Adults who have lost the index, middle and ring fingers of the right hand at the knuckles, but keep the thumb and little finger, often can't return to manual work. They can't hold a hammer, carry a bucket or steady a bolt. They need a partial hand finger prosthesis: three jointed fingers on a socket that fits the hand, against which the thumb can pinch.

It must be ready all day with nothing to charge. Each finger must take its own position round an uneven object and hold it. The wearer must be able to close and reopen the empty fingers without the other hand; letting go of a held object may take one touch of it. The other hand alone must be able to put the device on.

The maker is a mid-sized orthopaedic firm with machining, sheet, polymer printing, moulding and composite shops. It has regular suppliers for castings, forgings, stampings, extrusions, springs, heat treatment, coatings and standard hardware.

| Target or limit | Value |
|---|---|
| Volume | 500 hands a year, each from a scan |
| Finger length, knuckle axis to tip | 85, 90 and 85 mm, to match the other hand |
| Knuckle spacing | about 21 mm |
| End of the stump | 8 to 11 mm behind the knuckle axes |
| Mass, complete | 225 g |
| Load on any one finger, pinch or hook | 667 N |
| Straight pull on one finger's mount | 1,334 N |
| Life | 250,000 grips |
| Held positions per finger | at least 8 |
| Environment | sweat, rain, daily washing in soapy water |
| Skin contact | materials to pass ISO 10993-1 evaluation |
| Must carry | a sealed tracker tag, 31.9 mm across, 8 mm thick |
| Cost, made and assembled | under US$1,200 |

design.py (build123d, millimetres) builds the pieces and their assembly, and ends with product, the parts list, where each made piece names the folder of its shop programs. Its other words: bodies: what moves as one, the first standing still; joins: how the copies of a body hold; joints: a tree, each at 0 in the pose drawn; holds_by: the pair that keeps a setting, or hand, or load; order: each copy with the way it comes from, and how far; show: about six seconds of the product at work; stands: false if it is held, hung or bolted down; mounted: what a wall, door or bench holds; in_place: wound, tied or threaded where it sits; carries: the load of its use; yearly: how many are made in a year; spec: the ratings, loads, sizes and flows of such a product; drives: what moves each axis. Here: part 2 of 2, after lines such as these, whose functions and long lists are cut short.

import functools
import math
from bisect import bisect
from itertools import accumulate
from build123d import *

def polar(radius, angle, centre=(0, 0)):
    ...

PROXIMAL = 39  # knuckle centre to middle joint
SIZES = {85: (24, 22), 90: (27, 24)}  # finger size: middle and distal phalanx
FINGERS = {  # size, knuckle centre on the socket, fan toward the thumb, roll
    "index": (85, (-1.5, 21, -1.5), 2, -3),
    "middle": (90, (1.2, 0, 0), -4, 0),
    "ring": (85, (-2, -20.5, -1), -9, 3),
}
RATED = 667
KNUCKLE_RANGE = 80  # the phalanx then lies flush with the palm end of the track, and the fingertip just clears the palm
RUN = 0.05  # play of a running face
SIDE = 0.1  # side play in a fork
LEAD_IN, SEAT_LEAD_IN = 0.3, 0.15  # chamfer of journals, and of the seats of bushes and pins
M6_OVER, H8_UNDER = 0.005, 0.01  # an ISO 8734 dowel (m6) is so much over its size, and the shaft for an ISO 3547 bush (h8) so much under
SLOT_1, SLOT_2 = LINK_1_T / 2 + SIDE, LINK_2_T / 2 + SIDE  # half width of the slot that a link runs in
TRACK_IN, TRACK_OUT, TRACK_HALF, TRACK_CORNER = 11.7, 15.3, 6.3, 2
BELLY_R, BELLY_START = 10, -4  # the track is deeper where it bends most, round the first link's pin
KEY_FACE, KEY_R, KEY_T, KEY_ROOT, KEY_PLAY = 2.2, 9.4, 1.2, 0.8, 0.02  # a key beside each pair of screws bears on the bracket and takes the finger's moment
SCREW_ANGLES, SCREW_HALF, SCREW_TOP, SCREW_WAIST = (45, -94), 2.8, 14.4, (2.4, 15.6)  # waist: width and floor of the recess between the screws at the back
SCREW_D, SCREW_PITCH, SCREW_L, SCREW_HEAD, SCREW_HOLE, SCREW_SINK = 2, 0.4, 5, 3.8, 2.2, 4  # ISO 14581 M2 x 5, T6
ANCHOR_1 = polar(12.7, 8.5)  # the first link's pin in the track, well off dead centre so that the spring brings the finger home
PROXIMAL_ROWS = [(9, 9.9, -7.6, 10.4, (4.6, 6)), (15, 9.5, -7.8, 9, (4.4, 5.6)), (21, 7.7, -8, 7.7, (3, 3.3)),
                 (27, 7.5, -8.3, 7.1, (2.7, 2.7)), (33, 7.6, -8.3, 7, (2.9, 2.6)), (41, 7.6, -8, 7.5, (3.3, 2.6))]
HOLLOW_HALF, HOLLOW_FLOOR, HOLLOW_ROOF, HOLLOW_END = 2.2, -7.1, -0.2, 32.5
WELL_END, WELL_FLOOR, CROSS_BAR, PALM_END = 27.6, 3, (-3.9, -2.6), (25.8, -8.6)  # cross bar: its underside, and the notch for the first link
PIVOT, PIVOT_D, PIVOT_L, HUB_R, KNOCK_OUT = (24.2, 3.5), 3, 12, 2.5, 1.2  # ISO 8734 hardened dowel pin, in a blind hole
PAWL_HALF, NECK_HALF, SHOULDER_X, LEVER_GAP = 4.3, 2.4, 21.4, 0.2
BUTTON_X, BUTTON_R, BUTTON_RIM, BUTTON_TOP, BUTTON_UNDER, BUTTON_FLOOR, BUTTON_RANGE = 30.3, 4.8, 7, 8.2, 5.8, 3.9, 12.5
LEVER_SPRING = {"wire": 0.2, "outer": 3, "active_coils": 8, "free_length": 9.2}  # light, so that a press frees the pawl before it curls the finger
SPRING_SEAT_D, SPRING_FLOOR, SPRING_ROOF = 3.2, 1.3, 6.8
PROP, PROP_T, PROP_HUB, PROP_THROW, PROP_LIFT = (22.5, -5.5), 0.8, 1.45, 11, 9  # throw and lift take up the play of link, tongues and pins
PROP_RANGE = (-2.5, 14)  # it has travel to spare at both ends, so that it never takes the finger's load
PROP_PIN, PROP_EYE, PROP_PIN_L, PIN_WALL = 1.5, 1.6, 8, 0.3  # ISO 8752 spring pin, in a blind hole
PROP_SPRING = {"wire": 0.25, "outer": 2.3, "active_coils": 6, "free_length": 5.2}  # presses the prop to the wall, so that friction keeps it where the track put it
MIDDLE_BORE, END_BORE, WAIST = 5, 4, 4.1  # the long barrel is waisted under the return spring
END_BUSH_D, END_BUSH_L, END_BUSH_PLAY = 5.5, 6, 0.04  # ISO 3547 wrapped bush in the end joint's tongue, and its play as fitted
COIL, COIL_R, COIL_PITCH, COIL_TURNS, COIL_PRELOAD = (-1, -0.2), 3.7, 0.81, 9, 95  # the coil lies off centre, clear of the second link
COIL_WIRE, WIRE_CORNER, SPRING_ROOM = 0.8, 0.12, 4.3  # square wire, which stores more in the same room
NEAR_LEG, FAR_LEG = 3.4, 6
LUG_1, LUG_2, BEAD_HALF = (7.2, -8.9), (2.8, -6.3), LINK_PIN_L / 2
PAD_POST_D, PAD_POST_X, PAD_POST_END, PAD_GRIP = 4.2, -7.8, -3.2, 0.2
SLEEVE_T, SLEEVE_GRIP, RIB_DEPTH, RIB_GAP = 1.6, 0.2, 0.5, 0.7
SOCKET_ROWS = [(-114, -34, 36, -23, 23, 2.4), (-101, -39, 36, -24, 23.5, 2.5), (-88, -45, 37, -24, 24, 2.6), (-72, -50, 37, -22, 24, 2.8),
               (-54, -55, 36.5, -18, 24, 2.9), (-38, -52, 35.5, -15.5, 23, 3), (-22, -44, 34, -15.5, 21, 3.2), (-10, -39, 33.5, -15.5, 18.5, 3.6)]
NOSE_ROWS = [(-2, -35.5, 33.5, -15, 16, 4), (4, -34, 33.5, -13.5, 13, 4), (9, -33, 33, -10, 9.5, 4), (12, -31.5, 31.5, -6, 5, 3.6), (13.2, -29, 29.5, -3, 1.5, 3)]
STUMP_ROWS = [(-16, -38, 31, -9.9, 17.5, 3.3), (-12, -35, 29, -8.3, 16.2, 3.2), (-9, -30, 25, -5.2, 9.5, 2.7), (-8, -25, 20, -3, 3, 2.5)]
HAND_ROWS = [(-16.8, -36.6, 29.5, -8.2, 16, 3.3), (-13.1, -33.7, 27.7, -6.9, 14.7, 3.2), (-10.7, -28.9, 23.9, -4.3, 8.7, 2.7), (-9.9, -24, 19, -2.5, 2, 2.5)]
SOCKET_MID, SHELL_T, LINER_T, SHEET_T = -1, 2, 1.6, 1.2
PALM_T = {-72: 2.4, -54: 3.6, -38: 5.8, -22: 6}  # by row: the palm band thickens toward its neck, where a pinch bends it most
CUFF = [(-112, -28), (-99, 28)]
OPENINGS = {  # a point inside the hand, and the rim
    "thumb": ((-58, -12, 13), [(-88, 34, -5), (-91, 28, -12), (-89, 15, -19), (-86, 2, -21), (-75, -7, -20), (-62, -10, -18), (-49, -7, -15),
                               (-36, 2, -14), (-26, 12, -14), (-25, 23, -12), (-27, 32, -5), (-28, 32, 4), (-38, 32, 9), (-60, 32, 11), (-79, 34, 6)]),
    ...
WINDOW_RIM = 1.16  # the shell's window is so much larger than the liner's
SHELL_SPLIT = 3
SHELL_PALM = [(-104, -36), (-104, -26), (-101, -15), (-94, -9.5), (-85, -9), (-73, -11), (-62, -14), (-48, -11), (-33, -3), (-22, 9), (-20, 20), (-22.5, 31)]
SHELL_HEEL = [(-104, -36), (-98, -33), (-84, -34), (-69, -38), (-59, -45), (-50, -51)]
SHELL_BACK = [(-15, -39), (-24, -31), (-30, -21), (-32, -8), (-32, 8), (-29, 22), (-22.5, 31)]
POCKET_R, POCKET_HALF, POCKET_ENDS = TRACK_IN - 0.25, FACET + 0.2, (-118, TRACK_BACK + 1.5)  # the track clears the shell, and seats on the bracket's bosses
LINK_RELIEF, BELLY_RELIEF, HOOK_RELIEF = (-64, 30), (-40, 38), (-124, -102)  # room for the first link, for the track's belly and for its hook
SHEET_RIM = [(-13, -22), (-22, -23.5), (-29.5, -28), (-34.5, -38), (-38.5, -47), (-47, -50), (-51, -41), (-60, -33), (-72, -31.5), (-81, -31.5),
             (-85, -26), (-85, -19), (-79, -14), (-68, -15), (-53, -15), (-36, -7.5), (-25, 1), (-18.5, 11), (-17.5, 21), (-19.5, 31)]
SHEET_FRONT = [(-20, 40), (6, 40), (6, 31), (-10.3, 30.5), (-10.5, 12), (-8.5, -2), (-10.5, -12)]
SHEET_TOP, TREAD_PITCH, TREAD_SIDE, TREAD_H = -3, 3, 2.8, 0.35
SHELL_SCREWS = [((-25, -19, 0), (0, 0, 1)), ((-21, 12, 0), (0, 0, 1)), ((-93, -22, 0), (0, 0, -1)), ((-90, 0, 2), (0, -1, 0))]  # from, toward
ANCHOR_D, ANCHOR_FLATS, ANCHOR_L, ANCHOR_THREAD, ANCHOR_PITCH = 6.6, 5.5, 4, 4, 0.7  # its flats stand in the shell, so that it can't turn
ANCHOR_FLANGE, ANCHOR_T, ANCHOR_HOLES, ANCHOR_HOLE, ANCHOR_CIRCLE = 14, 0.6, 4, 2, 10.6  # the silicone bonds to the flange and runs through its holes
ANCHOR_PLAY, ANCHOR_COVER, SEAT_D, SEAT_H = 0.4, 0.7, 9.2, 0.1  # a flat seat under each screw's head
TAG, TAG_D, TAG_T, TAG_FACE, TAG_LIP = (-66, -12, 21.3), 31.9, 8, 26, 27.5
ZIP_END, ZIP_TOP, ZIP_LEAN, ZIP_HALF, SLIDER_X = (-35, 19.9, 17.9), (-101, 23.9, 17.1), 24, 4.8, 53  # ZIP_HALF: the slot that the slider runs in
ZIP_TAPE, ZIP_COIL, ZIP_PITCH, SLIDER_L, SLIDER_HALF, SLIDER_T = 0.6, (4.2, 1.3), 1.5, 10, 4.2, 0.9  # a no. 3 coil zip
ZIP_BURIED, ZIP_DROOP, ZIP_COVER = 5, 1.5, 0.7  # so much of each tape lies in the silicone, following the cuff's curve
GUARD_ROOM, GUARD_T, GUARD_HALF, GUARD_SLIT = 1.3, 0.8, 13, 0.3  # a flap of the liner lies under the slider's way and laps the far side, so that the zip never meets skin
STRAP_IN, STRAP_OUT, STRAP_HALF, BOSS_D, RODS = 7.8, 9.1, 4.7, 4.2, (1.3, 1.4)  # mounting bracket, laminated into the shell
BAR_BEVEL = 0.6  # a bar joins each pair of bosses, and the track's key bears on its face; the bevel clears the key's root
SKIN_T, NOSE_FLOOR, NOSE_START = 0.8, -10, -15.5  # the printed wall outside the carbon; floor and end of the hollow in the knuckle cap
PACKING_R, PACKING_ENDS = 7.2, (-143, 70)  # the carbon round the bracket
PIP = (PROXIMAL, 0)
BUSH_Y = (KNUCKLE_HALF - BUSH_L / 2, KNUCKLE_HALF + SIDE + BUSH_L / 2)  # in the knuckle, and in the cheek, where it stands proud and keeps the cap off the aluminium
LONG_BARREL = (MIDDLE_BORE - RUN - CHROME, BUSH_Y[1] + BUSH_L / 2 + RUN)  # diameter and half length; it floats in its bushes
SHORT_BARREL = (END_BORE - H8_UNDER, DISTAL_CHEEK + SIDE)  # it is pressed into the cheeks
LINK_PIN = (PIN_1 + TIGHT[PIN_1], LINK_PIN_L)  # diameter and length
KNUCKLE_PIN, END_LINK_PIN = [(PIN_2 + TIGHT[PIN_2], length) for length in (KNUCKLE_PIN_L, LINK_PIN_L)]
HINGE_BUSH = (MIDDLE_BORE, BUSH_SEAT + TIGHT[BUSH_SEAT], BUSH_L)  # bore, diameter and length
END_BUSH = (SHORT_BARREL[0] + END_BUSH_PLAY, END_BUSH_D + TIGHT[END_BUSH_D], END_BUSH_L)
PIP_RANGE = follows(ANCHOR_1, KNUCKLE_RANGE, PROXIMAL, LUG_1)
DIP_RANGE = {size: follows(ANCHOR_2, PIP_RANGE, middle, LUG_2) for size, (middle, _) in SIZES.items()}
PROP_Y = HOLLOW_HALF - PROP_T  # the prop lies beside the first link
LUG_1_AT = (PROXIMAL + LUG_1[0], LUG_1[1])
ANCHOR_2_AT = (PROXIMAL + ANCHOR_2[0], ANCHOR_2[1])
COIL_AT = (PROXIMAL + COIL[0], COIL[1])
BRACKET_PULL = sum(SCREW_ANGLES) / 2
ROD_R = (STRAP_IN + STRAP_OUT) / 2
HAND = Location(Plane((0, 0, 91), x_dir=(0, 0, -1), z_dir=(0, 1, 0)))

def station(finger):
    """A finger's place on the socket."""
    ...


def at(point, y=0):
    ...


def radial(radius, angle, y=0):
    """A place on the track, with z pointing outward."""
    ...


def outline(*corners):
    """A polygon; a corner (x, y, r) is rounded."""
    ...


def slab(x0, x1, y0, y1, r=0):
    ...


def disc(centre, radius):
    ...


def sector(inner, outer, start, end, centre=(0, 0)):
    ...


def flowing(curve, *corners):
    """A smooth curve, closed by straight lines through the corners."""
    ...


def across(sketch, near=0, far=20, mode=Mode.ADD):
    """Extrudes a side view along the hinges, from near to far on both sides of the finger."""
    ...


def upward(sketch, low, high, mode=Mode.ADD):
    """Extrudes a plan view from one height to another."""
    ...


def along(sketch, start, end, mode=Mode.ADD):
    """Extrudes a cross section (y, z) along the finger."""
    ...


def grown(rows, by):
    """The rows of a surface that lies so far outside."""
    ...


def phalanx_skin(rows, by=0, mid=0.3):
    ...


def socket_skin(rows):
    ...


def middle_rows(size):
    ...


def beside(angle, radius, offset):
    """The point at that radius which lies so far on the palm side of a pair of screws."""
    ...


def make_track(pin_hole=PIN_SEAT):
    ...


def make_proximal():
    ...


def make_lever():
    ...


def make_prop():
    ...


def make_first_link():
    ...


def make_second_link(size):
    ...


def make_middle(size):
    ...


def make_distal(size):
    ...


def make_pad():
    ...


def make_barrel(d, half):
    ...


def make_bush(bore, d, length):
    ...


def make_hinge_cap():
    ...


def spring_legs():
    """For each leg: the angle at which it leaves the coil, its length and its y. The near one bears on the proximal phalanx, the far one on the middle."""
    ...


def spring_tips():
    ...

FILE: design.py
def make_return_spring():
    (near, _, y0), (_, _, y1) = spring_legs()
    x, z = polar(1, near)
    coil = Plane((0, y0, 0), x_dir=(x, 0, z), z_dir=(0, 1, 0)) * Edge.make_helix(COIL_PITCH, y1 - y0, COIL_R)
    wire = lambda t: Plane(coil @ t, x_dir=Vector((coil @ t).X, 0, (coil @ t).Z), z_dir=coil % t) * slab(*[-COIL_WIRE / 2, COIL_WIRE / 2] * 2, WIRE_CORNER)
    with BuildPart() as spring:
        sweep(wire(0), path=coil, is_frenet=True)
        for t, leg in ((0, -NEAR_LEG), (1, FAR_LEG)):
            extrude(min(spring.faces().filter_by(GeomType.PLANE), key=lambda face: (face.center() - coil @ t).length), amount=abs(leg))
    return spring.part


def make_coil_spring(spring, length):
    with BuildPart() as coil:
        upward(disc((0, 0), spring["outer"] / 2) - disc((0, 0), spring["outer"] / 2 - spring["wire"]), 0, length)
    return coil.part


def make_lever_spring():
    return make_coil_spring(LEVER_SPRING, SPRING_ROOF - SPRING_FLOOR)


def make_prop_spring():
    return make_coil_spring(PROP_SPRING, PROP_Y + HOLLOW_HALF)


def pin_profile(d, length):
    """Radius and height of a pin's outside, with a 15 degree lead at each end."""
    r, half, lead = d / 2, length / 2, 0.5
    return [(r - 0.13, half), (r, half - lead), (r, lead - half), (r - 0.13, -half)]


def make_pin(d, length):
    with BuildPart() as pin:
        with BuildSketch(Plane.XZ):
            add(outline((0, length / 2), *pin_profile(d, length), (0, -length / 2)))
        revolve(axis=Axis.Z)
    return pin.part


def make_dowel(d, length):
    """ISO 8734."""
    return make_pin(d + M6_OVER, length)


def make_prop_pin():
    with BuildPart() as pin:
        Cylinder(PROP_PIN / 2, PROP_PIN_L)
        chamfer(pin.edges().filter_by(GeomType.CIRCLE), 0.15)
        Cylinder(PROP_PIN / 2 - PIN_WALL, PROP_PIN_L, mode=Mode.SUBTRACT)
        with Locations((0, -PROP_PIN / 2, 0)):
            Box(0.18, PROP_PIN, PROP_PIN_L, mode=Mode.SUBTRACT)
    return pin.part


def make_track_screw():
    r, head = SCREW_D / 2, SCREW_HEAD / 2
    with BuildPart() as screw:
        with BuildSketch(Plane.XZ):
            add(outline((0, 0.2), (head, 0.2), (head, 0), (r, r - head), (r, 0.2 - SCREW_L + 0.2), (r - 0.2, 0.2 - SCREW_L), (0, 0.2 - SCREW_L)))
        revolve(axis=Axis.Z)
        upward(outline(*[polar(0.88 if k % 2 else 0.62, 30 * k) for k in range(12)]), -0.5, 1, Mode.SUBTRACT)
    return screw.part


def sleeve_blank(rows, grooves, side_grooves=(), low=-15):
    """The ribbed outside of a grip sleeve, before its ends are trimmed; below low it is smooth."""
    with BuildPart(mode=Mode.PRIVATE) as rings:
        for x in (*grooves, *side_grooves):
            along(slab(-15, 15, low, 15 if x in grooves else 5), x - RIB_GAP / 2, x + RIB_GAP / 2)
        add(phalanx_skin(rows, SLEEVE_T - RIB_DEPTH), mode=Mode.SUBTRACT)
    with BuildPart(mode=Mode.PRIVATE) as blank:
        add(phalanx_skin(rows, SLEEVE_T))
        add(rings.part, mode=Mode.SUBTRACT)
    return blank.part


def proximal_sleeve_outside():
    with BuildPart(mode=Mode.PRIVATE) as sleeve:
        add(sleeve_blank(PROXIMAL_ROWS, (21.4, 24, 37.2), (26.4, 29, 31.6)))
        across(outline((19, -12), (19.2, 1.5, 6), (22.6, 7, 3), (22.6, 12), (38.5, 12), (38.5, 6.6), (33, 4.2, 3), (33, -2.6, 1.5), (PALM_END[0], -7.4, 2), (PALM_END[0], -12)), mode=Mode.INTERSECT)
    return sleeve.part


def proximal_sleeve_room():
    """The phalanx, the window round the button, and a bridge that leaves the lever free."""
    with BuildPart(mode=Mode.PRIVATE) as room:
        add(phalanx_skin(PROXIMAL_ROWS, -SLEEVE_GRIP))
        across(outline((SHOULDER_X, 3), (SHOULDER_X, BUTTON_RIM + 1.2), (BUTTON_X - 3, BUTTON_RIM + 0.1), (BUTTON_X - 3, 3)), far=NECK_HALF + LEVER_GAP)
        window = BUTTON_R + LEVER_GAP
        upward(slab(BUTTON_X - window, BUTTON_X + window + 0.6, -window, window, 3.2), 3, 9.8)
    return room.part


def make_proximal_sleeve():
    with BuildPart() as sleeve:
        add(proximal_sleeve_outside())
        add(proximal_sleeve_room(), mode=Mode.SUBTRACT)
    return sleeve.part


def middle_sleeve_rows():
    """x = 0 at the end joint."""
    return [(r[0] - SIZES[85][0], *r[1:]) for r in middle_rows(85)]


def middle_sleeve_outside():
    with BuildPart(mode=Mode.PRIVATE) as sleeve:
        add(sleeve_blank(middle_sleeve_rows(), (-11.3, -8.7), low=-3))
        across(outline((-11.5, -10), (-11.7, -5.2, 2), (-14, -3, 2), (-14, 10), (-6, 10), (-6, -3, 2), (-7.9, -5.5, 2), (-8.1, -10)), mode=Mode.INTERSECT)
    return sleeve.part


def middle_sleeve_room():
    return phalanx_skin(middle_sleeve_rows(), -SLEEVE_GRIP)


def make_middle_sleeve():
    with BuildPart() as sleeve:
        add(middle_sleeve_outside())
        add(middle_sleeve_room(), mode=Mode.SUBTRACT)
    return sleeve.part


# ---- Socket pieces
@functools.cache
def shell_skin(by=0):
    """The outside of the shell, or a surface so far above it."""
    nose = [(x + by * k / (len(NOSE_ROWS) - 1), *row) for k, (x, *row) in enumerate(NOSE_ROWS)]
    return socket_skin(grown(SOCKET_ROWS + nose, by))


def inner_rows(depth):
    """The rows of a surface so far under the shell's inside."""
    return [(x, y0, y1, palm + PALM_T.get(x, SHELL_T) - SHELL_T, *rest) for x, y0, y1, palm, *rest in grown(SOCKET_ROWS, -SHELL_T - depth)[:-1]]


@functools.cache
def liner_skin():
    return socket_skin(inner_rows(0) + STUMP_ROWS)

@functools.cache
def hand_model(smaller=0):
    """The hand, or a model so much smaller, relieved where the liner covers an anchor or the zip."""
    rows, r, low = inner_rows(LINER_T + smaller) + HAND_ROWS, ANCHOR_FLANGE / 2, -ANCHOR_L - ANCHOR_COVER
    with BuildPart(mode=Mode.PRIVATE) as cover:
        with BuildSketch(Plane.XZ):
            add(outline((0, low), (r + 0.8, low, 2), (r + 3.5, low + 1.6), (r + 3.5, 0), (0, 0)))
        revolve(axis=Axis.Z)
    with BuildPart(mode=Mode.PRIVATE) as guard:
        under = -GUARD_ROOM - GUARD_T
        flank = [(ZIP_HALF, under, 12), (GUARD_HALF - 3, under - 0.4, 4), (GUARD_HALF, under), (GUARD_HALF, 3)]
        along(outline(*flank, *[(-y, *rest) for y, *rest in reversed(flank)]), -6, zip_length() + 14)
        across(outline((-6, 0), (-1, under), (-1, -6), (-6, -6)), mode=Mode.SUBTRACT)
    with BuildPart(mode=Mode.PRIVATE) as model:
        add(socket_skin([(rows[0][0] - 12, *rows[0][1:]), *rows]))
        add([zip_place() * guard.part, *[seat * cover.part for seat in screw_seats()]], mode=Mode.SUBTRACT)
    return model.part


def opening(name, larger=1):
    """A cone from inside the hand through the rim of an opening."""
    apex, rim = Vector(OPENINGS[name][0]), [Vector(p) for p in OPENINGS[name][1]]
    middle = sum(rim, Vector()) / len(rim)
    way, reach = (middle - apex).normalized(), (middle - apex).length
    flat = [middle + (apex + (p - apex) * (reach / (p - apex).dot(way)) - middle) * larger for p in rim]
    return Solid.make_loft([Wire([Edge.make_spline([apex + (p - apex) * f for p in flat], periodic=True)]) for f in (0.45, 1.75)], ruled=True)


@functools.cache
def screw_seats():
    """Where the shell screws' heads bear, with z pointing outward."""
    seats = []
    for start, way in SHELL_SCREWS:
        point, normal = max(shell_skin().find_intersection_points(Axis(start, way)), key=lambda hit: hit[0].dot(Vector(way)))
        normal *= math.copysign(1, normal.dot(Vector(way)))
        seats.append(Location(Plane(point + normal * SEAT_H, z_dir=normal)))
    return seats


def zip_place():
    """x along the zip toward the wrist, z outward; the tape lies on z = 0."""
    way, lean = (Vector(ZIP_TOP) - Vector(ZIP_END)).normalized(), Vector(0, *polar(1, 90 - ZIP_LEAN))
    return Location(Plane(ZIP_END, x_dir=way, z_dir=lean - way * lean.dot(way)))


def track_pocket(floor=POCKET_R):
    with BuildPart(mode=Mode.PRIVATE) as pocket:
        across(sector(floor, 25, *POCKET_ENDS), far=POCKET_HALF)
        fillet(pocket.edges().filter_by(GeomType.LINE).filter_by(Axis.Y, reverse=True), 1.5)
    return pocket.part


def anchor_neck(play=0):
    d, flats = ANCHOR_D + play, ANCHOR_FLATS + play
    return disc((0, 0), d / 2) & slab(-d, d, -flats / 2, flats / 2)


def trim_shell():
    """Trims the skin or the carbon to a knuckle cap, a band across the palm and a wrap round the heel of the hand, and opens it for the anchors."""
    thumb_side = [(SHELL_PALM[-1][0], 60), (-130, 60), (-130, -70), (SHELL_PALM[0][0], -70)]
    upward(flowing(SHELL_PALM, *thumb_side), -40, SHELL_SPLIT, Mode.SUBTRACT)
    upward(shell_back(thumb_side), SHELL_SPLIT, 40, Mode.SUBTRACT)
    neck = Solid.extrude(anchor_neck(ANCHOR_PLAY), (0, 0, ANCHOR_L + 1))
    add([opening("little finger"), opening("window", WINDOW_RIM), *[place * neck for place in anchor_places()]], mode=Mode.SUBTRACT)


def shell_back(thumb_side):
    """The part of the back of the hand that the shell leaves open."""
    with BuildSketch(mode=Mode.PRIVATE) as back:
        with BuildLine():
            Spline(*SHELL_HEEL)
            Polyline(SHELL_HEEL[-1], (-40, -52), SHELL_BACK[0])
            Spline(*SHELL_BACK)
            Polyline(SHELL_BACK[-1], *thumb_side, SHELL_HEEL[0])
        make_face()
    return back.face()


def make_shell():
    with BuildPart() as shell:
        add(shell_skin())
        with Locations(*screw_seats()):
            Cylinder(SEAT_D / 2, SHELL_T, align=(Align.CENTER, Align.CENTER, Align.MAX))
        add(shell_skin(-SKIN_T), mode=Mode.SUBTRACT)
        add([station(finger) * track_pocket(STRAP_IN) for finger in FINGERS], mode=Mode.SUBTRACT)
        trim_shell()
    return shell.part


def tag_profile():
    r = TAG_D / 2
    return outline((0, 0), (r - 5, 0.4, 12), (r, 2.2, 2), (r, 6, 2), (TAG_FACE / 2, TAG_T - 0.9), (TAG_FACE / 2, TAG_T - 0.6), (7, TAG_T, 30), (0, TAG_T))


def make_tag():
    with BuildPart() as tag:
        with BuildSketch(Plane.XZ):
            add(tag_profile())
        revolve(axis=Axis.Z)
    return tag.part


def tag_pocket():
    with BuildPart(mode=Mode.PRIVATE) as pocket:
        add(make_tag())
        upward(disc((0, 0), TAG_LIP / 2), TAG_T / 2, TAG_T + 2)
    return Pos(*TAG) * pocket.part


def zip_length():
    return math.dist(ZIP_END, ZIP_TOP)


@functools.cache
def liner_outside():
    """The liner as a solid block: its skin, the mound for the tag, and the welt for the zip."""
    r = TAG_D / 2
    with BuildPart(mode=Mode.PRIVATE) as mound:
        with BuildSketch(Plane.XZ):
            add(outline((0, -5), (r + 6, -5), (r + 6, -2.5), (r + 1.5, 0.8, 4), (r + 1.2, TAG_T - 0.2, 3.2), (0, TAG_T - 0.2)))
        revolve(axis=Axis.Z)
    with BuildPart(mode=Mode.PRIVATE) as welt:
        top, edge = ZIP_TAPE + ZIP_COVER, ZIP_HALF + ZIP_BURIED
        flank = [(ZIP_HALF + 0.5, top, 5), (edge + 0.5, top - ZIP_DROOP, 3), (edge + 3.5, -5), (0, -7)]
        ridge = outline(*flank, *[(-y, *rest) for y, *rest in flank[-2::-1]])
        along(ridge, -ZIP_COVER, zip_length() + 8)
        extrude(Plane.YZ.offset(-ZIP_COVER) * ridge, amount=4, dir=(-1, 0, -0.9))  # it sinks into the cuff at the closed end
    with BuildPart(mode=Mode.PRIVATE) as block:
        add(liner_skin())
        add([Pos(*TAG) * mound.part, zip_place() * welt.part])
        across(outline(*CUFF, (-130, CUFF[1][1]), (-130, CUFF[0][1])), far=70, mode=Mode.SUBTRACT)
    return block.part


def zip_slot(low, high):
    """The slider runs in it, above and below the tapes."""
    with BuildPart(mode=Mode.PRIVATE) as slot:
        upward(slab(0.8, zip_length() + 12, -ZIP_HALF, ZIP_HALF, 1.5), low, high)
    return zip_place() * slot.part


def guard_slit():
    """It frees the flap from the broad side of the cuff, on a slant, so that the flap laps under that side with a blunt edge."""
    start = (ZIP_HALF - 0.8, 0.5 - GUARD_ROOM)
    under = (start[0], start[1] - GUARD_SLIT)
    end, edge = polar(10, -30, start), polar(1.3, -30, under)
    with BuildPart(mode=Mode.PRIVATE) as slit:
        along(outline(start, end, (edge[0], end[1]), edge, under), 2.5, zip_length() + 12)
    return zip_place() * slit.part


def anchor_places():
    return [seat * Pos(0, 0, -ANCHOR_L) for seat in screw_seats()]


def anchor_pins():
    """The mould's pins, which hold the anchors and keep their threads clear."""
    return [place * Pos(0, 0, 1) * Cylinder(ANCHOR_THREAD / 2, ANCHOR_L + 2, mode=Mode.PRIVATE) for place in anchor_places()]


def make_liner():
    anchors = [place * make_anchor() for place in anchor_places()]
    with BuildPart() as liner:
        add(liner_outside())
        for cutter in [hand_model(), tag_pocket(), *[opening(name) for name in OPENINGS], zip_slot(-GUARD_ROOM, 4), guard_slit(), zip_place() * zip_tape(), anchor_pins(), anchors]:
            add(cutter, mode=Mode.SUBTRACT)
    return liner.part


@functools.cache
def sheet_outside():
    """The palm sheet as a solid block, with its diamond tread."""
    plan, skin, step = flowing(SHEET_RIM, *SHEET_FRONT), shell_skin(SHEET_T - TREAD_H), TREAD_PITCH / math.sqrt(2)
    palm = min(skin.faces(), key=lambda face: face.center().Z)
    grid = [(i * step, j * step, 0) for i in range(-42, 4) for j in range(-25, 16) if (i + j) % 2]
    hits = [palm.find_intersection_points(Axis(p, (0, 0, -1)))[0] for p in grid if plan.is_inside(p) and plan.outer_wire().distance_to(p) > 0.7]
    with BuildPart(mode=Mode.PRIVATE) as diamond:
        with BuildSketch(Plane.XY.offset(-TREAD_H)):
            Rectangle(TREAD_SIDE, TREAD_SIDE)
        extrude(amount=2 * TREAD_H, taper=20)
    with BuildPart(mode=Mode.PRIVATE) as block:
        add(skin)
        with Locations(*[Plane(p, x_dir=Vector(1, 1, 0) - n * n.dot(Vector(1, 1, 0)), z_dir=n) for p, n in hits if n.Z < -0.45]):
            add(diamond.part)
        upward(plan, -40, SHEET_TOP, Mode.INTERSECT)
    return block.part


def make_palm_sheet():
    with BuildPart() as sheet:
        add(sheet_outside())
        add(shell_skin(), mode=Mode.SUBTRACT)
    return sheet.part


def bar_profile(angle, *corners):
    """A side view at a pair of screws. Corners: how far out along their centre line, and how far to its palm side."""
    return outline(*[polar(offset, angle - 90, polar(radius, angle)) for radius, offset in corners])


def bracket_casting(stock=0):
    """Three stations of the mounting bracket, with so much left on the faces of its bars."""
    top = math.sqrt(TRACK_IN ** 2 - KEY_FACE ** 2) - BAR_BEVEL
    with BuildPart(mode=Mode.PRIVATE) as one:
        for angle in SCREW_ANGLES:
            with Locations(*[radial(KEY_R, angle, y) for y in (SCREW_HALF, -SCREW_HALF)]):
                Cylinder(BOSS_D / 2, 6)
            across(bar_profile(angle, (STRAP_IN - 1, 0), (STRAP_IN - 1, KEY_FACE + stock), (TRACK_IN, KEY_FACE + stock), (TRACK_IN, 0)), far=STRAP_HALF)
            across(bar_profile(angle, (top - 1, KEY_FACE + 1), (top + 2, KEY_FACE + 1), (top + 2, KEY_FACE - 2)), mode=Mode.SUBTRACT)
        across(sector(STRAP_IN - 1, STRAP_OUT, SCREW_ANGLES[1], SCREW_ANGLES[0]), far=STRAP_HALF)
        across(sector(STRAP_IN, TRACK_IN, -120, 70), mode=Mode.INTERSECT)
        with BuildSketch(Plane.YZ.rotated((0, -BRACKET_PULL, 0))):
            add(slab(-3.1, 3.1, -6.1, -3.3, 1))
            for way in (1, -1):
                add(slab(way * 2.1, way * 3.2, -2, 5.8, 0.5))
        extrude(amount=12, mode=Mode.SUBTRACT)
    with BuildPart(mode=Mode.PRIVATE) as bracket:
        add([station(finger) * one.part for finger in FINGERS])
        for pair in zip(FINGERS, list(FINGERS)[1:]):
            for angle, d in zip(SCREW_ANGLES, RODS):
                a, b = [(station(f) * radial(ROD_R, angle, y)).position for f, y in zip(pair, (0.7 - STRAP_HALF, STRAP_HALF - 0.7))]
                add(Solid.make_cylinder(d / 2, (b - a).length, Plane(a, z_dir=b - a)))
    return bracket.part


def track_screw_places(finger, radius=SCREW_TOP):
    return [station(finger) * radial(radius, angle, y) for angle in SCREW_ANGLES for y in (SCREW_HALF, -SCREW_HALF)]


def make_bracket():
    with BuildPart() as bracket:
        add(bracket_casting())
        with Locations(*[place for finger in FINGERS for place in track_screw_places(finger, KEY_R)]):
            Cylinder(SCREW_D / 2, 6, mode=Mode.SUBTRACT)
    return bracket.part


def make_packing():
    """The carbon laminate. It lines the whole shell, bears all four liner screws, and buries the bracket up to the faces of its bosses and bars."""
    # Plies of 0.2, from the skin inward: twill at 45 degrees, tape and twill in turn, twill at 45 degrees, 6 in all.
    # Up to 20 more of tape lie between them along the palm, and drop off 2 mm apart toward the wrist. Tows are wound round each station's strap and bars.
    first, *_, last = FINGERS
    places = [(first, -POCKET_HALF - 0.8), *[(finger, 0) for finger in FINGERS], (last, POCKET_HALF + 0.8)]
    with BuildPart(mode=Mode.PRIVATE) as hollow:
        add(shell_skin(-SHELL_T))
        along(slab(-60, 60, NOSE_FLOOR, 40), NOSE_START, 20, Mode.INTERSECT)
        add(Solid.make_loft([station(f) * Plane.XZ.offset(y).location * sector(PACKING_R, 22, *PACKING_ENDS).outer_wire() for f, y in places], ruled=True), mode=Mode.SUBTRACT)
    with BuildPart(mode=Mode.PRIVATE) as spacer:  # screwed to each station while the resin cures
        add(track_pocket())
        across(sector(BELLY_R - 0.25, TRACK_OUT, *BELLY_RELIEF), far=POCKET_HALF)
        across(sector(STRAP_OUT - 0.1, TRACK_OUT, BELLY_RELIEF[1] - 20, BELLY_RELIEF[1]) + sector(KEY_R - 0.9, TRACK_OUT, *HOOK_RELIEF), far=TRACK_HALF + 0.3)
        across(sector(STRAP_OUT - 0.1, TRACK_OUT, *LINK_RELIEF), far=SLOT_1 + 0.3)
    with BuildPart() as packing:
        add(shell_skin(-SKIN_T))
        for cutter in [hollow.part, liner_skin(), [station(finger) * spacer.part for finger in FINGERS], bracket_casting()]:
            add(cutter, mode=Mode.SUBTRACT)
        trim_shell()
    return packing.part


def anchor_holes():
    return [polar(ANCHOR_CIRCLE / 2, (k + 0.5) * 360 / ANCHOR_HOLES) for k in range(ANCHOR_HOLES)]


def make_anchor():
    with BuildPart() as anchor:
        with BuildSketch(Plane.XZ):
            add(outline((ANCHOR_THREAD / 2, 0), (ANCHOR_FLANGE / 2, 0), (ANCHOR_FLANGE / 2, ANCHOR_T), (ANCHOR_D / 2, ANCHOR_T),
                        (ANCHOR_D / 2, ANCHOR_L - LEAD_IN), (ANCHOR_D / 2 - LEAD_IN, ANCHOR_L), (ANCHOR_THREAD / 2, ANCHOR_L)))
        revolve(axis=Axis.Z)
        for way in (1, -1):
            upward(slab(-ANCHOR_D, ANCHOR_D, way * ANCHOR_FLATS / 2, way * ANCHOR_D), ANCHOR_T, ANCHOR_L, Mode.SUBTRACT)
        for centre in anchor_holes():
            upward(disc(centre, ANCHOR_HOLE / 2), 0, ANCHOR_T, Mode.SUBTRACT)
    return anchor.part


def make_shell_screw():
    """ISO 7380-2 M4 x 4, button head with collar."""
    with BuildPart() as screw:
        with BuildSketch(Plane.XZ):
            with BuildLine():
                Polyline((1.55, 2.2), (0, 2.2), (0, -4), (1.55, -4), (2, -3.55), (2, 0), (4.6, 0), (4.6, 0.7), (3.6, 0.7))
                RadiusArc((3.6, 0.7), (1.55, 2.2), -4.5)
            make_face()
        revolve(axis=Axis.Z)
        with BuildSketch(Plane.XY.offset(0.9)):
            RegularPolygon(1.25, 6, major_radius=False)
        extrude(amount=2, mode=Mode.SUBTRACT)
    return screw.part


def zip_tape():
    edge = [(ZIP_HALF + 0.5, 0), (ZIP_HALF + ZIP_BURIED, -ZIP_DROOP), (ZIP_HALF + ZIP_BURIED, ZIP_TAPE - ZIP_DROOP), (ZIP_HALF + 0.5, ZIP_TAPE)]
    with BuildPart(mode=Mode.PRIVATE) as tape:
        along(outline(*edge, *[(-y, z) for y, z in reversed(edge)]), 0, zip_length() - 1)
    return tape.part


def make_zip():
    (width, height), end = ZIP_COIL, SLIDER_X + SLIDER_L
    with BuildPart() as chain:
        add(zip_tape())
        upward(slab(1, end + 2, -1.2, 1.2), ZIP_TAPE, ZIP_TAPE + height - 0.3)
        with BuildSketch(Plane.XY.offset(ZIP_TAPE)):
            with Locations(*[(4 + k * ZIP_PITCH, 0) for k in range(int((end - 4) / ZIP_PITCH))]):
                Rectangle(0.9, width)
        extrude(amount=height)
        for x in (1, end):  # bottom and top stop
            upward(slab(x, x + 2, -width / 2 - 0.4, width / 2 + 0.4), ZIP_TAPE, ZIP_TAPE + height + 0.5)
        upward(slab(3, zip_length(), -0.3, 0.3), -1, 4, Mode.SUBTRACT)
    return chain.part


def make_zip_slider():
    """Two plates on a post, which hold the tapes between them, and the pull."""
    width, height = ZIP_COIL
    top, waist = ZIP_TAPE + height + RUN + SLIDER_T, SLIDER_HALF - 1.2
    edge = [(0, waist), (3, waist), (6, SLIDER_HALF + 0.1, 2), (SLIDER_L, SLIDER_HALF - 0.8)]
    with BuildPart() as slider:
        upward(outline(*edge, *[(x, -y, *rest) for x, y, *rest in reversed(edge)]), -RUN - SLIDER_T, top)
        along(slab(-width / 2 - SIDE, width / 2 + SIDE, 0, ZIP_TAPE + height + RUN) + slab(-6, 6, -RUN, ZIP_TAPE + RUN), -1, SLIDER_L + 1, Mode.SUBTRACT)
        upward(slab(6, SLIDER_L, -0.25, 0.25), -SLIDER_T, top)
        across(outline((1, top), (2, top + 2.4, 1), (8.5, top + 2.4, 1), (9.5, top)), far=1.2)
        upward(slab(2.5, 16, -2.6, 2.6, 1.5) - slab(11, 14.5, -1.2, 1.2, 1), top + 0.3, top + 1.4)
    return slider.part


# ---- Where everything stands
ACROSS = Rot(-90, 0, 0)  # z along the hinges


def on(finger, *point):
    """A place in a finger's own coordinates."""
    return HAND * station(finger) * Pos(*point or (0, 0, 0))


def dip_x(finger):
    return PROXIMAL + SIZES[FINGERS[finger][0]][0]


def tip_x(finger):
    return FINGERS[finger][0]


def end_pin(finger):
    return dip_x(finger) + LUG_2[0], LUG_2[1]


def sized(size):
    return [finger for finger in FINGERS if FINGERS[finger][0] == size]


SLEEVED = ("middle", "ring")

if __name__ == "__main__":
    track, proximal, lever, prop, first_link, pad = make_track(), make_proximal(), make_lever(), make_prop(), make_first_link(), make_pad()
    middle, distal, second_link = [{size: make(size) for size in SIZES} for make in (make_middle, make_distal, make_second_link)]
    long_barrel, short_barrel, hinge_cap = make_barrel(*LONG_BARREL), make_barrel(*SHORT_BARREL), make_hinge_cap()
    hinge_bush, end_bush = make_bush(*HINGE_BUSH), make_bush(*END_BUSH)
    return_spring, lever_spring, prop_spring, prop_pin, track_screw = make_return_spring(), make_lever_spring(), make_prop_spring(), make_prop_pin(), make_track_screw()
    lever_pin, link_pin = make_dowel(PIVOT_D, PIVOT_L), make_pin(*LINK_PIN)
    knuckle_pin, end_link_pin = make_pin(*KNUCKLE_PIN), make_pin(*END_LINK_PIN)
    proximal_sleeve, middle_sleeve, anchor, shell_screw = make_proximal_sleeve(), make_middle_sleeve(), make_anchor(), make_shell_screw()
    assembly = Compound(children=[
        HAND * make_shell(),  # Shell-1
        HAND * make_liner(),  # Liner-1
        HAND * make_bracket(),  # Mounting bracket-1
        HAND * make_packing(),  # Bracket packing-1
        HAND * make_palm_sheet(),  # Palm sheet-1
        HAND * Pos(*TAG) * make_tag(),  # Tracker tag-1
        HAND * zip_place() * make_zip(),  # Zip-1
        HAND * zip_place() * Pos(SLIDER_X, 0, 0) * make_zip_slider(),  # Zip slider-1
        *[HAND * place * anchor for place in anchor_places()],  # Screw anchor
        *[HAND * seat * shell_screw for seat in screw_seats()],  # Shell screw
        *[on(f) * track for f in FINGERS],  # Knuckle track
        *[HAND * place * track_screw for f in FINGERS for place in track_screw_places(f)],  # Track screw
        *[on(f) * proximal for f in FINGERS],  # Proximal phalanx
        *[on(f) * lever for f in FINGERS],  # Button lever
        *[on(f) * at(PIVOT) * ACROSS * lever_pin for f in FINGERS],  # Lever pin
        *[on(f, BUTTON_X, 0, SPRING_FLOOR) * lever_spring for f in FINGERS],  # Lever spring
        *[on(f) * prop for f in FINGERS],  # Release prop
        *[on(f) * at(PROP, -HOLLOW_HALF) * ACROSS * prop_spring for f in FINGERS],  # Prop spring
        *[on(f) * at(PROP) * ACROSS * prop_pin for f in FINGERS],  # Prop pin
        *[on(f) * first_link for f in FINGERS],  # First link
        *[on(f) * at(centre) * ACROSS * link_pin for f in FINGERS for centre in (ANCHOR_1, LUG_1_AT)],  # Link pin
        *[on(f) * at(ANCHOR_2_AT) * ACROSS * knuckle_pin for f in FINGERS],  # Knuckle pin
        *[on(f) * at(end_pin(f)) * ACROSS * end_link_pin for f in FINGERS],  # End link pin
        *[on(f) * at(COIL_AT) * return_spring for f in FINGERS],  # Return spring
        *[on(f) * at(PIP) * middle[85] for f in sized(85)],  # Middle phalanx 85
        *[on(f) * at(PIP) * middle[90] for f in sized(90)],  # Middle phalanx 90
        *[on(f) * at(PIP) * second_link[85] for f in sized(85)],  # Second link 85
        *[on(f) * at(PIP) * second_link[90] for f in sized(90)],  # Second link 90
        *[on(f, dip_x(f), 0, 0) * distal[85] for f in sized(85)],  # Distal phalanx 85
        *[on(f, dip_x(f), 0, 0) * distal[90] for f in sized(90)],  # Distal phalanx 90
        *[on(f) * at(PIP) * ACROSS * long_barrel for f in FINGERS],  # Long barrel
        *[on(f, dip_x(f), 0, 0) * ACROSS * short_barrel for f in FINGERS],  # Short barrel
        *[on(f) * at(PIP, side * y) * ACROSS * hinge_bush for f in FINGERS for y in BUSH_Y for side in (1, -1)],  # Hinge bush
        *[on(f, dip_x(f), 0, 0) * ACROSS * end_bush for f in FINGERS],  # End bush
        *[on(f, x, side * y, 0) * Rot(side * 90, 0, 0) * hinge_cap for f in FINGERS for x, (_, y) in ((PROXIMAL, LONG_BARREL), (dip_x(f), SHORT_BARREL)) for side in (1, -1)],  # Hinge cap
        *[on(f, tip_x(f), 0, 0) * pad for f in FINGERS],  # Fingertip pad
        *[on(f) * proximal_sleeve for f in FINGERS],  # Proximal sleeve
        *[on(f, dip_x(f), 0, 0) * middle_sleeve for f in SLEEVED],  # Middle sleeve
    ])


def point(finger, side_view, y=0):
    return list((on(finger) * at(side_view, y)).position)


def way(place, *vector):
    return list((place * Pos(*vector)).position - place.position)


def thread(male, d, pitch, start, end):
    return {"male": male, "d": d, "pitch": pitch, "from": list(start), "to": list(end)}


def finger_entries(f):
    """Bodies, joins, joints and assembly steps of one finger."""
    n, size = list(FINGERS).index(f) + 1, FINGERS[f][0]
    track, proximal, lever, prop, link_1, long_barrel, short_barrel, end_bush, pad, sleeve = [f"{name}-{n}" for name in (
        "Knuckle track", "Proximal phalanx", "Button lever", "Release prop", "First link", "Long barrel", "Short barrel", "End bush", "Fingertip pad", "Proximal sleeve")]
    spring, lever_spring, prop_spring = [f"{name} spring-{n}" for name in ("Return", "Lever", "Prop")]
    lever_pin, knuckle_pin, prop_pin, end_link_pin = [f"{name} pin-{n}" for name in ("Lever", "Knuckle", "Prop", "End link")]
    middle, distal, link_2 = [f"{name} {size}-{sized(size).index(f) + 1}" for name in ("Middle phalanx", "Distal phalanx", "Second link")]
    several = lambda name, count: [f"{name}-{(n - 1) * count + k + 1}" for k in range(count)]
    (track_pin, lug_pin), bushes, caps, screws = several("Link pin", 2), several("Hinge bush", 4), several("Hinge cap", 4), several("Track screw", 4)
    middle_sleeve = [f"Middle sleeve-{SLEEVED.index(f) + 1}"] if f in SLEEVED else []
    go = lambda *vector: way(on(f), *vector)
    put = lambda copy, travel, *vector: {"put": [copy], "from": go(*vector), "travel": travel}
    thread_in = lambda copy, *moves: {"put": [copy], "path": [go(*at(polar(*move)).position) for move in moves]}  # moves: length and angle in the side view
    bushed = lambda name, phalanx, *copies: {"group": f"{f} {name}", "steps": [{"put": [phalanx]}, *[put(copy, 8, 0, (-1) ** k, 0) for k, copy in enumerate(copies)]]}
    hinge = lambda name, base, moves, centre, **more: {"name": f"{f} {name}", "type": "hinge", "on": base and f"{f} {base}" or "socket", "moves": f"{f} {moves}",
                                                      "at": point(f, centre), "axis": go(0, 1, 0), **more}
    near, far = spring_tips()
    return {
        "bodies": {f"{f} proximal": [proximal, lever_pin, knuckle_pin, prop_pin, sleeve, lever_spring, prop_spring, spring, *bushes[:2]],
                   f"{f} middle": [middle, lug_pin, *bushes[2:], end_bush, long_barrel, *caps[:2], *middle_sleeve],
                   f"{f} distal": [distal, end_link_pin, short_barrel, *caps[2:], pad],
                   f"{f} first link": [link_1], f"{f} second link": [link_2], f"{f} lever": [lever], f"{f} prop": [prop]},
        # the links' pins are pressed in dry, and can be driven out again; only the caps are set in retaining compound; the sleeves are stretched on
        "joins": [[track_pin, track, "press"], *[[copy, proximal, "press"] for copy in (lever_pin, knuckle_pin, prop_pin, sleeve, *bushes[:2])],
                  *[[copy, middle, "press"] for copy in (lug_pin, *bushes[2:], end_bush, *middle_sleeve)], *[[copy, distal, "press"] for copy in (end_link_pin, short_barrel)],
                  *[[cap, barrel, "glue"] for cap, barrel in zip(caps, [long_barrel] * 2 + [short_barrel] * 2)], [pad, distal, "snap"]],
        "joints": [hinge("knuckle", None, "proximal", (0, 0), range=[0, KNUCKLE_RANGE], holds_by=[lever, track]),
                   hinge("middle joint", "proximal", "middle", PIP, range=[0, PIP_RANGE]),
                   hinge("end joint", "middle", "distal", (dip_x(f), 0), range=[0, DIP_RANGE[size]]),
                   hinge("first link", None, "first link", ANCHOR_1),
                   hinge("second link", "proximal", "second link", ANCHOR_2_AT),
                   hinge("button", "proximal", "lever", PIVOT, range=[0, BUTTON_RANGE]),
                   hinge("prop", "proximal", "prop", PROP, range=list(PROP_RANGE), holds_by=[prop_spring, prop])],
        "stops": [{"joint": f"{f} knuckle", "at": 0, "between": [lever, track]}, {"joint": f"{f} knuckle", "at": KNUCKLE_RANGE, "between": [middle, proximal]}],
        "loops": [{"between": [f"{f} first link", f"{f} middle"], "at": point(f, LUG_1_AT), "axis": go(0, 1, 0)},
                  {"between": [f"{f} second link", f"{f} distal"], "at": point(f, end_pin(f)), "axis": go(0, 1, 0)}],
        "followers": [{"joint": f"{f} prop", "between": [prop, track], "pushed": True},
                      {"joint": f"{f} button", "between": [lever, track, prop], "toward": -1}],
        "springs": [{"copy": spring, "from": [f"{f} proximal", point(f, near[:2], near[2])], "to": [f"{f} middle", point(f, far[:2], far[2])]},
                    {"copy": lever_spring, "from": [f"{f} proximal", point(f, (BUTTON_X, SPRING_FLOOR))], "to": [f"{f} lever", point(f, (BUTTON_X, SPRING_ROOF))]},
                    {"copy": prop_spring, "from": [f"{f} proximal", point(f, PROP, -HOLLOW_HALF)], "to": [f"{f} prop", point(f, PROP, PROP_Y)]}],
        "tools": [{"on": pad, "at": point(f, (tip_x(f) + PAD_POST_X, -5)), "payload_kg": round(RATED / 9.81)}],
        "order": [bushed("knuckle", proximal, *bushes[:2]), bushed("fork", middle, *bushes[2:], end_bush), {"group": f, "steps": [
            {"put": [track]},
            {**put(f"@{f} knuckle", 20, -1, 0, -1), "turn": {"at": point(f, (0, 0)), "axis": go(0, 1, 0), "angle": 150}},
            put(spring, 12, 0, 0, -1),
            thread_in(link_1, (12, -18), (22, -34)), put(track_pin, 13, 0, -1, 0),
            thread_in(prop, (2.2, 0), (18, 90)), thread_in(prop_spring, (4.7, -4), (10, -90)), put(prop_pin, 13, 0, 1, 0),
            put(lever_spring, 10, 0, 0, 1),
            {**put(lever, 10, 0.07, 0, 1), "turn": {"at": point(f, PIVOT), "axis": go(0, 1, 0), "angle": BUTTON_RANGE - 0.5}},
            put(lever_pin, 15, 0, 1, 0),
            put(sleeve, 32, 1, 0, 0),  # the sleeves also stretch over the finished finger, to be changed
            put(link_2, 8, 1, 0, 0), put(knuckle_pin, 11, 0, 1, 0),
            thread_in(f"@{f} fork", (3, -3), (8, -26), (18, -18)),
            *[put(s, 24, 1, 0, -0.1) for s in middle_sleeve],
            put(lug_pin, 12, 0, 1, 0),
            put(long_barrel, 17, 0, -1, 0), put(caps[0], 5, 0, 1, 0), put(caps[1], 5, 0, -1, 0),
            put(distal, 14, 1, 0, 0),
            put(short_barrel, 13, 0, -1, 0), put(caps[2], 5, 0, 1, 0), put(caps[3], 5, 0, -1, 0), put(end_link_pin, 12, 0, 1, 0),
            put(pad, 8, 0, 0, -1)]},
            # the track is hooked behind the bar on the palm side, and swung back until its key drops in front of the other
            {**thread_in(f"@{f}", (2.8, SCREW_ANGLES[1]), (25, -40)), "turn": {"at": point(f, beside(SCREW_ANGLES[1], KEY_R, KEY_FACE)), "axis": go(0, 1, 0), "angle": 12}},
            *[{"put": [screw], "from": way(HAND * place, 0, 0, 1), "travel": 8} for screw, place in zip(screws, track_screw_places(f))]],
    }


fingers = [finger_entries(f) for f in FINGERS]
of_fingers = lambda key: [entry for finger in fingers for entry in finger[key]]
seats = [HAND * seat for seat in screw_seats()]
anchors = [f"Screw anchor-{k + 1}" for k in range(len(seats))]
PHALANX = {"material": "aluminium 7075-T6", "finish": "#9a968e aluminium"}
HARDENED = {"material": "stainless steel 420", "finish": "#9a968e stainless steel"}

# The rated pinch, in the worst lock of the longest finger. Load, and what the piece yields at:
#   first link 5.5 kN (shank 10, eye 12), its pins 5.5 kN (11), second link 2.1 kN (3.5), its pins 2.1 kN (5), long barrel 7.8 kN (10),
#   pawl and tooth 7.8 kN (12), lever pin 7.8 kN (11), each key on its bar 2.8 kN (3.7); each track screw then holds 0.3 kN in tension (1.6).
# Stress in MPa, and what the material bears:
#   bush seats of the middle joint 340 and 360, lug 350, tongues and their cheeks 320 (7075-T6, 500), end bush 100 (250),
#   neck of the palm band at 55 N m 520 (carbon tape, about 900).
SPRING_STEEL = {"material": "stainless spring steel 301", "finish": "stainless steel"}
STAINLESS = {"material": "stainless steel 304", "finish": "stainless steel"}
made = lambda name, **more: {name: {"folder": name.lower().replace(" ", "_"), **more}}
dowel = lambda d, length: {"bought": f"hardened dowel pin {d} m6 x {length}, stainless steel, ISO 8734", "material": "stainless steel 420", "finish": "stainless steel"}
ZIP = {"bought": "coil zip no. 3, closed end, 65 mm, with locking slider, its tapes trimmed"}

product = {
    "name": "Three-finger ratcheting partial hand prosthesis",
    "yearly": 500,  # 1,500 fingers
    "pieces": {
        **made("Knuckle track", **HARDENED), **made("Button lever", **HARDENED), **made("Proximal phalanx", **PHALANX), **made("Release prop", **SPRING_STEEL),
        **made("Middle phalanx 85", **PHALANX), **made("Middle phalanx 90", **PHALANX), **made("Distal phalanx 85", **PHALANX), **made("Distal phalanx 90", **PHALANX),
        **made("First link", **HARDENED), **made("Second link 85", **HARDENED), **made("Second link 90", **HARDENED),
        **made("Long barrel", **HARDENED), **made("Short barrel", **HARDENED), **made("Hinge bush", **HARDENED), **made("Hinge cap", material="brass C360", finish="brass"),
        **made("Return spring", **SPRING_STEEL, flexible=True), **made("Lever spring", **STAINLESS), **made("Prop spring", **STAINLESS),
        **made("Fingertip pad", material="rubber EPDM", finish="#55555a rubber"),
        **made("Proximal sleeve", material="silicone", finish="#222224 rubber"),
        **made("Middle sleeve", material="silicone", finish="#222224 rubber"),
        **made("Shell", material="PA12", finish="#0c0c0d paint"),
        **made("Liner", material="silicone", finish="#424142 rubber"),
        **made("Palm sheet", material="rubber NR", finish="#626269 rubber"),
        **made("Mounting bracket", material="stainless steel 316", finish="stainless steel",
               threads=[thread(False, SCREW_D, SCREW_PITCH, a.position, b.position) for f in FINGERS for a, b in zip(track_screw_places(f, TRACK_IN), track_screw_places(f, STRAP_IN))]),
        **made("Screw anchor", material="stainless steel 303", finish="stainless steel", threads=[thread(False, ANCHOR_THREAD, ANCHOR_PITCH, (0, 0, ANCHOR_L), (0, 0, 0))]),
        "Shell screw": {"bought": "button head screw with collar ISO 7380-2 M4 x 4, stainless", **STAINLESS,
                        "threads": [thread(True, ANCHOR_THREAD, ANCHOR_PITCH, (0, 0, 0), (0, 0, -ANCHOR_L))]},
        "Track screw": {"bought": "countersunk screw ISO 14581 M2 x 5, T6, high-tensile stainless A4-100", "material": "stainless steel 316", "finish": "stainless steel",
                        "threads": [thread(True, SCREW_D, SCREW_PITCH, (0, 0, (SCREW_D - SCREW_HEAD) / 2), (0, 0, 0.2 - SCREW_L))]},
        "Lever pin": dowel(PIVOT_D, PIVOT_L), **made("Link pin", **HARDENED), **made("Knuckle pin", **HARDENED), **made("End link pin", **HARDENED),
        "Prop pin": {"bought": f"slotted spring pin ISO 8752 {PROP_PIN} x {PROP_PIN_L}, stainless", "material": "stainless steel 420", "finish": "stainless steel"},
        "End bush": {"bought": f"wrapped composite bush {END_BORE} x {END_BUSH_D} x {END_BUSH_L}, ISO 3547, PTFE lining on a stainless back", **STAINLESS, "grams": 0.5},
        "Bracket packing": {"bought": "carbon twill, unidirectional tape and tow, 0.2 a ply, with infusion epoxy; 1.5 g/cm3 as laminate", "material": "resin", "finish": "#0c0c0d plastic", "grams": 35},
        "Tracker tag": {"bought": "tracker tag 31.9 x 8, sealed, with its own cell", "finish": "chrome", "grams": 11},
        "Zip": {**ZIP, "material": "PA6", "finish": "#141414 plastic", "grams": 1},
        "Zip slider": {**ZIP, "material": "zinc", "finish": "#101010 paint", "grams": 2},
    },
    "bodies": {"socket": ["Shell-1"], "zip slider": ["Zip slider-1"], **{key: value for finger in fingers for key, value in finger["bodies"].items()}},
    "joins": [["Bracket packing-1", "Shell-1", "glue"], ["Bracket packing-1", "Mounting bracket-1", "glue"], ["Palm sheet-1", "Shell-1", "glue"],
              *[["Liner-1", insert, "overmould"] for insert in ("Zip-1", *anchors)], ["Tracker tag-1", "Liner-1", "snap"], *of_fingers("joins")],
    "joints": [*of_fingers("joints"), {"name": "zip", "type": "slide", "on": "socket", "moves": "zip slider", "at": list((HAND * zip_place() * Pos(SLIDER_X, 0, 0)).position),
                                       "axis": way(HAND * zip_place(), -1, 0, 0), "range": [0, SLIDER_X - 3], "holds_by": ["Zip slider-1", "Zip-1"]}],
    **{key: of_fingers(key) for key in ("stops", "loops", "followers", "springs", "tools")},
    "order": [
        {"put": ["Shell-1"]},
        {"put": ["Mounting bracket-1"], "path": [way(HAND, *move) for move in ((-1.5, 0, -0.5), (-3.5, 0, 2.1), (-9, 0, 3.2), (-32, 0, 0), (0, 0, 40))]},
        {"put": ["Bracket packing-1"], "in_place": "poured"},  # the plies are laid dry, and the resin is drawn through them under vacuum, while a spacer in place of each track holds the bracket
        {"put": ["Palm sheet-1"], "from": way(HAND, 0, 0, -1), "travel": 25},
        {"group": "liner", "steps": [
            {"put": ["Zip-1", "Zip slider-1"]},
            *[{"put": [anchor], "from": way(seat, 0, 0, 1), "travel": 8} for anchor, seat in zip(anchors, seats)],
            {"put": ["Liner-1"], "in_place": "poured"},  # pressed in its mould round the zip's tapes and the primed anchors
            {"put": ["Tracker tag-1"], "from": way(HAND, 0, 0, 1), "travel": 12}]},
        {"put": ["@liner"], "path": [way(HAND, -26, 9, 3), way(HAND, 0, 40, 40)]},  # the liner folds, and each anchor is pushed into its hole from inside
        *[{"put": [f"Shell screw-{k + 1}"], "from": way(seat, 0, 0, 1), "travel": 8} for k, seat in enumerate(seats)],
        *of_fingers("order"),
    ],
    "show": [{"move": {"index knuckle": 39, "middle knuckle": 45.5, "ring knuckle": 52}, "seconds": 1.5},
             {"move": {f"{f} knuckle": 65 for f in FINGERS}, "seconds": 1},
             {"move": {f"{f} knuckle": KNUCKLE_RANGE for f in FINGERS}, "seconds": 1.5},
             {"move": {f"{f} knuckle": 0 for f in FINGERS}, "seconds": 1.5}],
    "drives": [],  # passive, with no supply, board or cable: the other hand, a leg or a table pushes each finger shut
    "carries": [{"on": [copy], "newtons": RATED, "way": way(on("middle"), 0, 0, 1)} for copy in ("Proximal phalanx-2", "Distal phalanx 90-1")],  # hook and pinch, on the longest finger
    "stands": False, "mounted": ["Liner-1"],  # it is not bolted down: the liner grips the wearer's hand
    "spec": {"grams": 225,
             "loads": [{"on": "Distal phalanx 90-1", "newtons": RATED, "way": way(on("middle"), 0, 0, 1), "at": point("middle", (tip_x("middle") + PAD_POST_X, 0))},  # pinch
                       {"on": "Knuckle track-2", "newtons": 2 * RATED, "way": way(on("middle"), 1, 0, 0)}]},  # tear-out
}
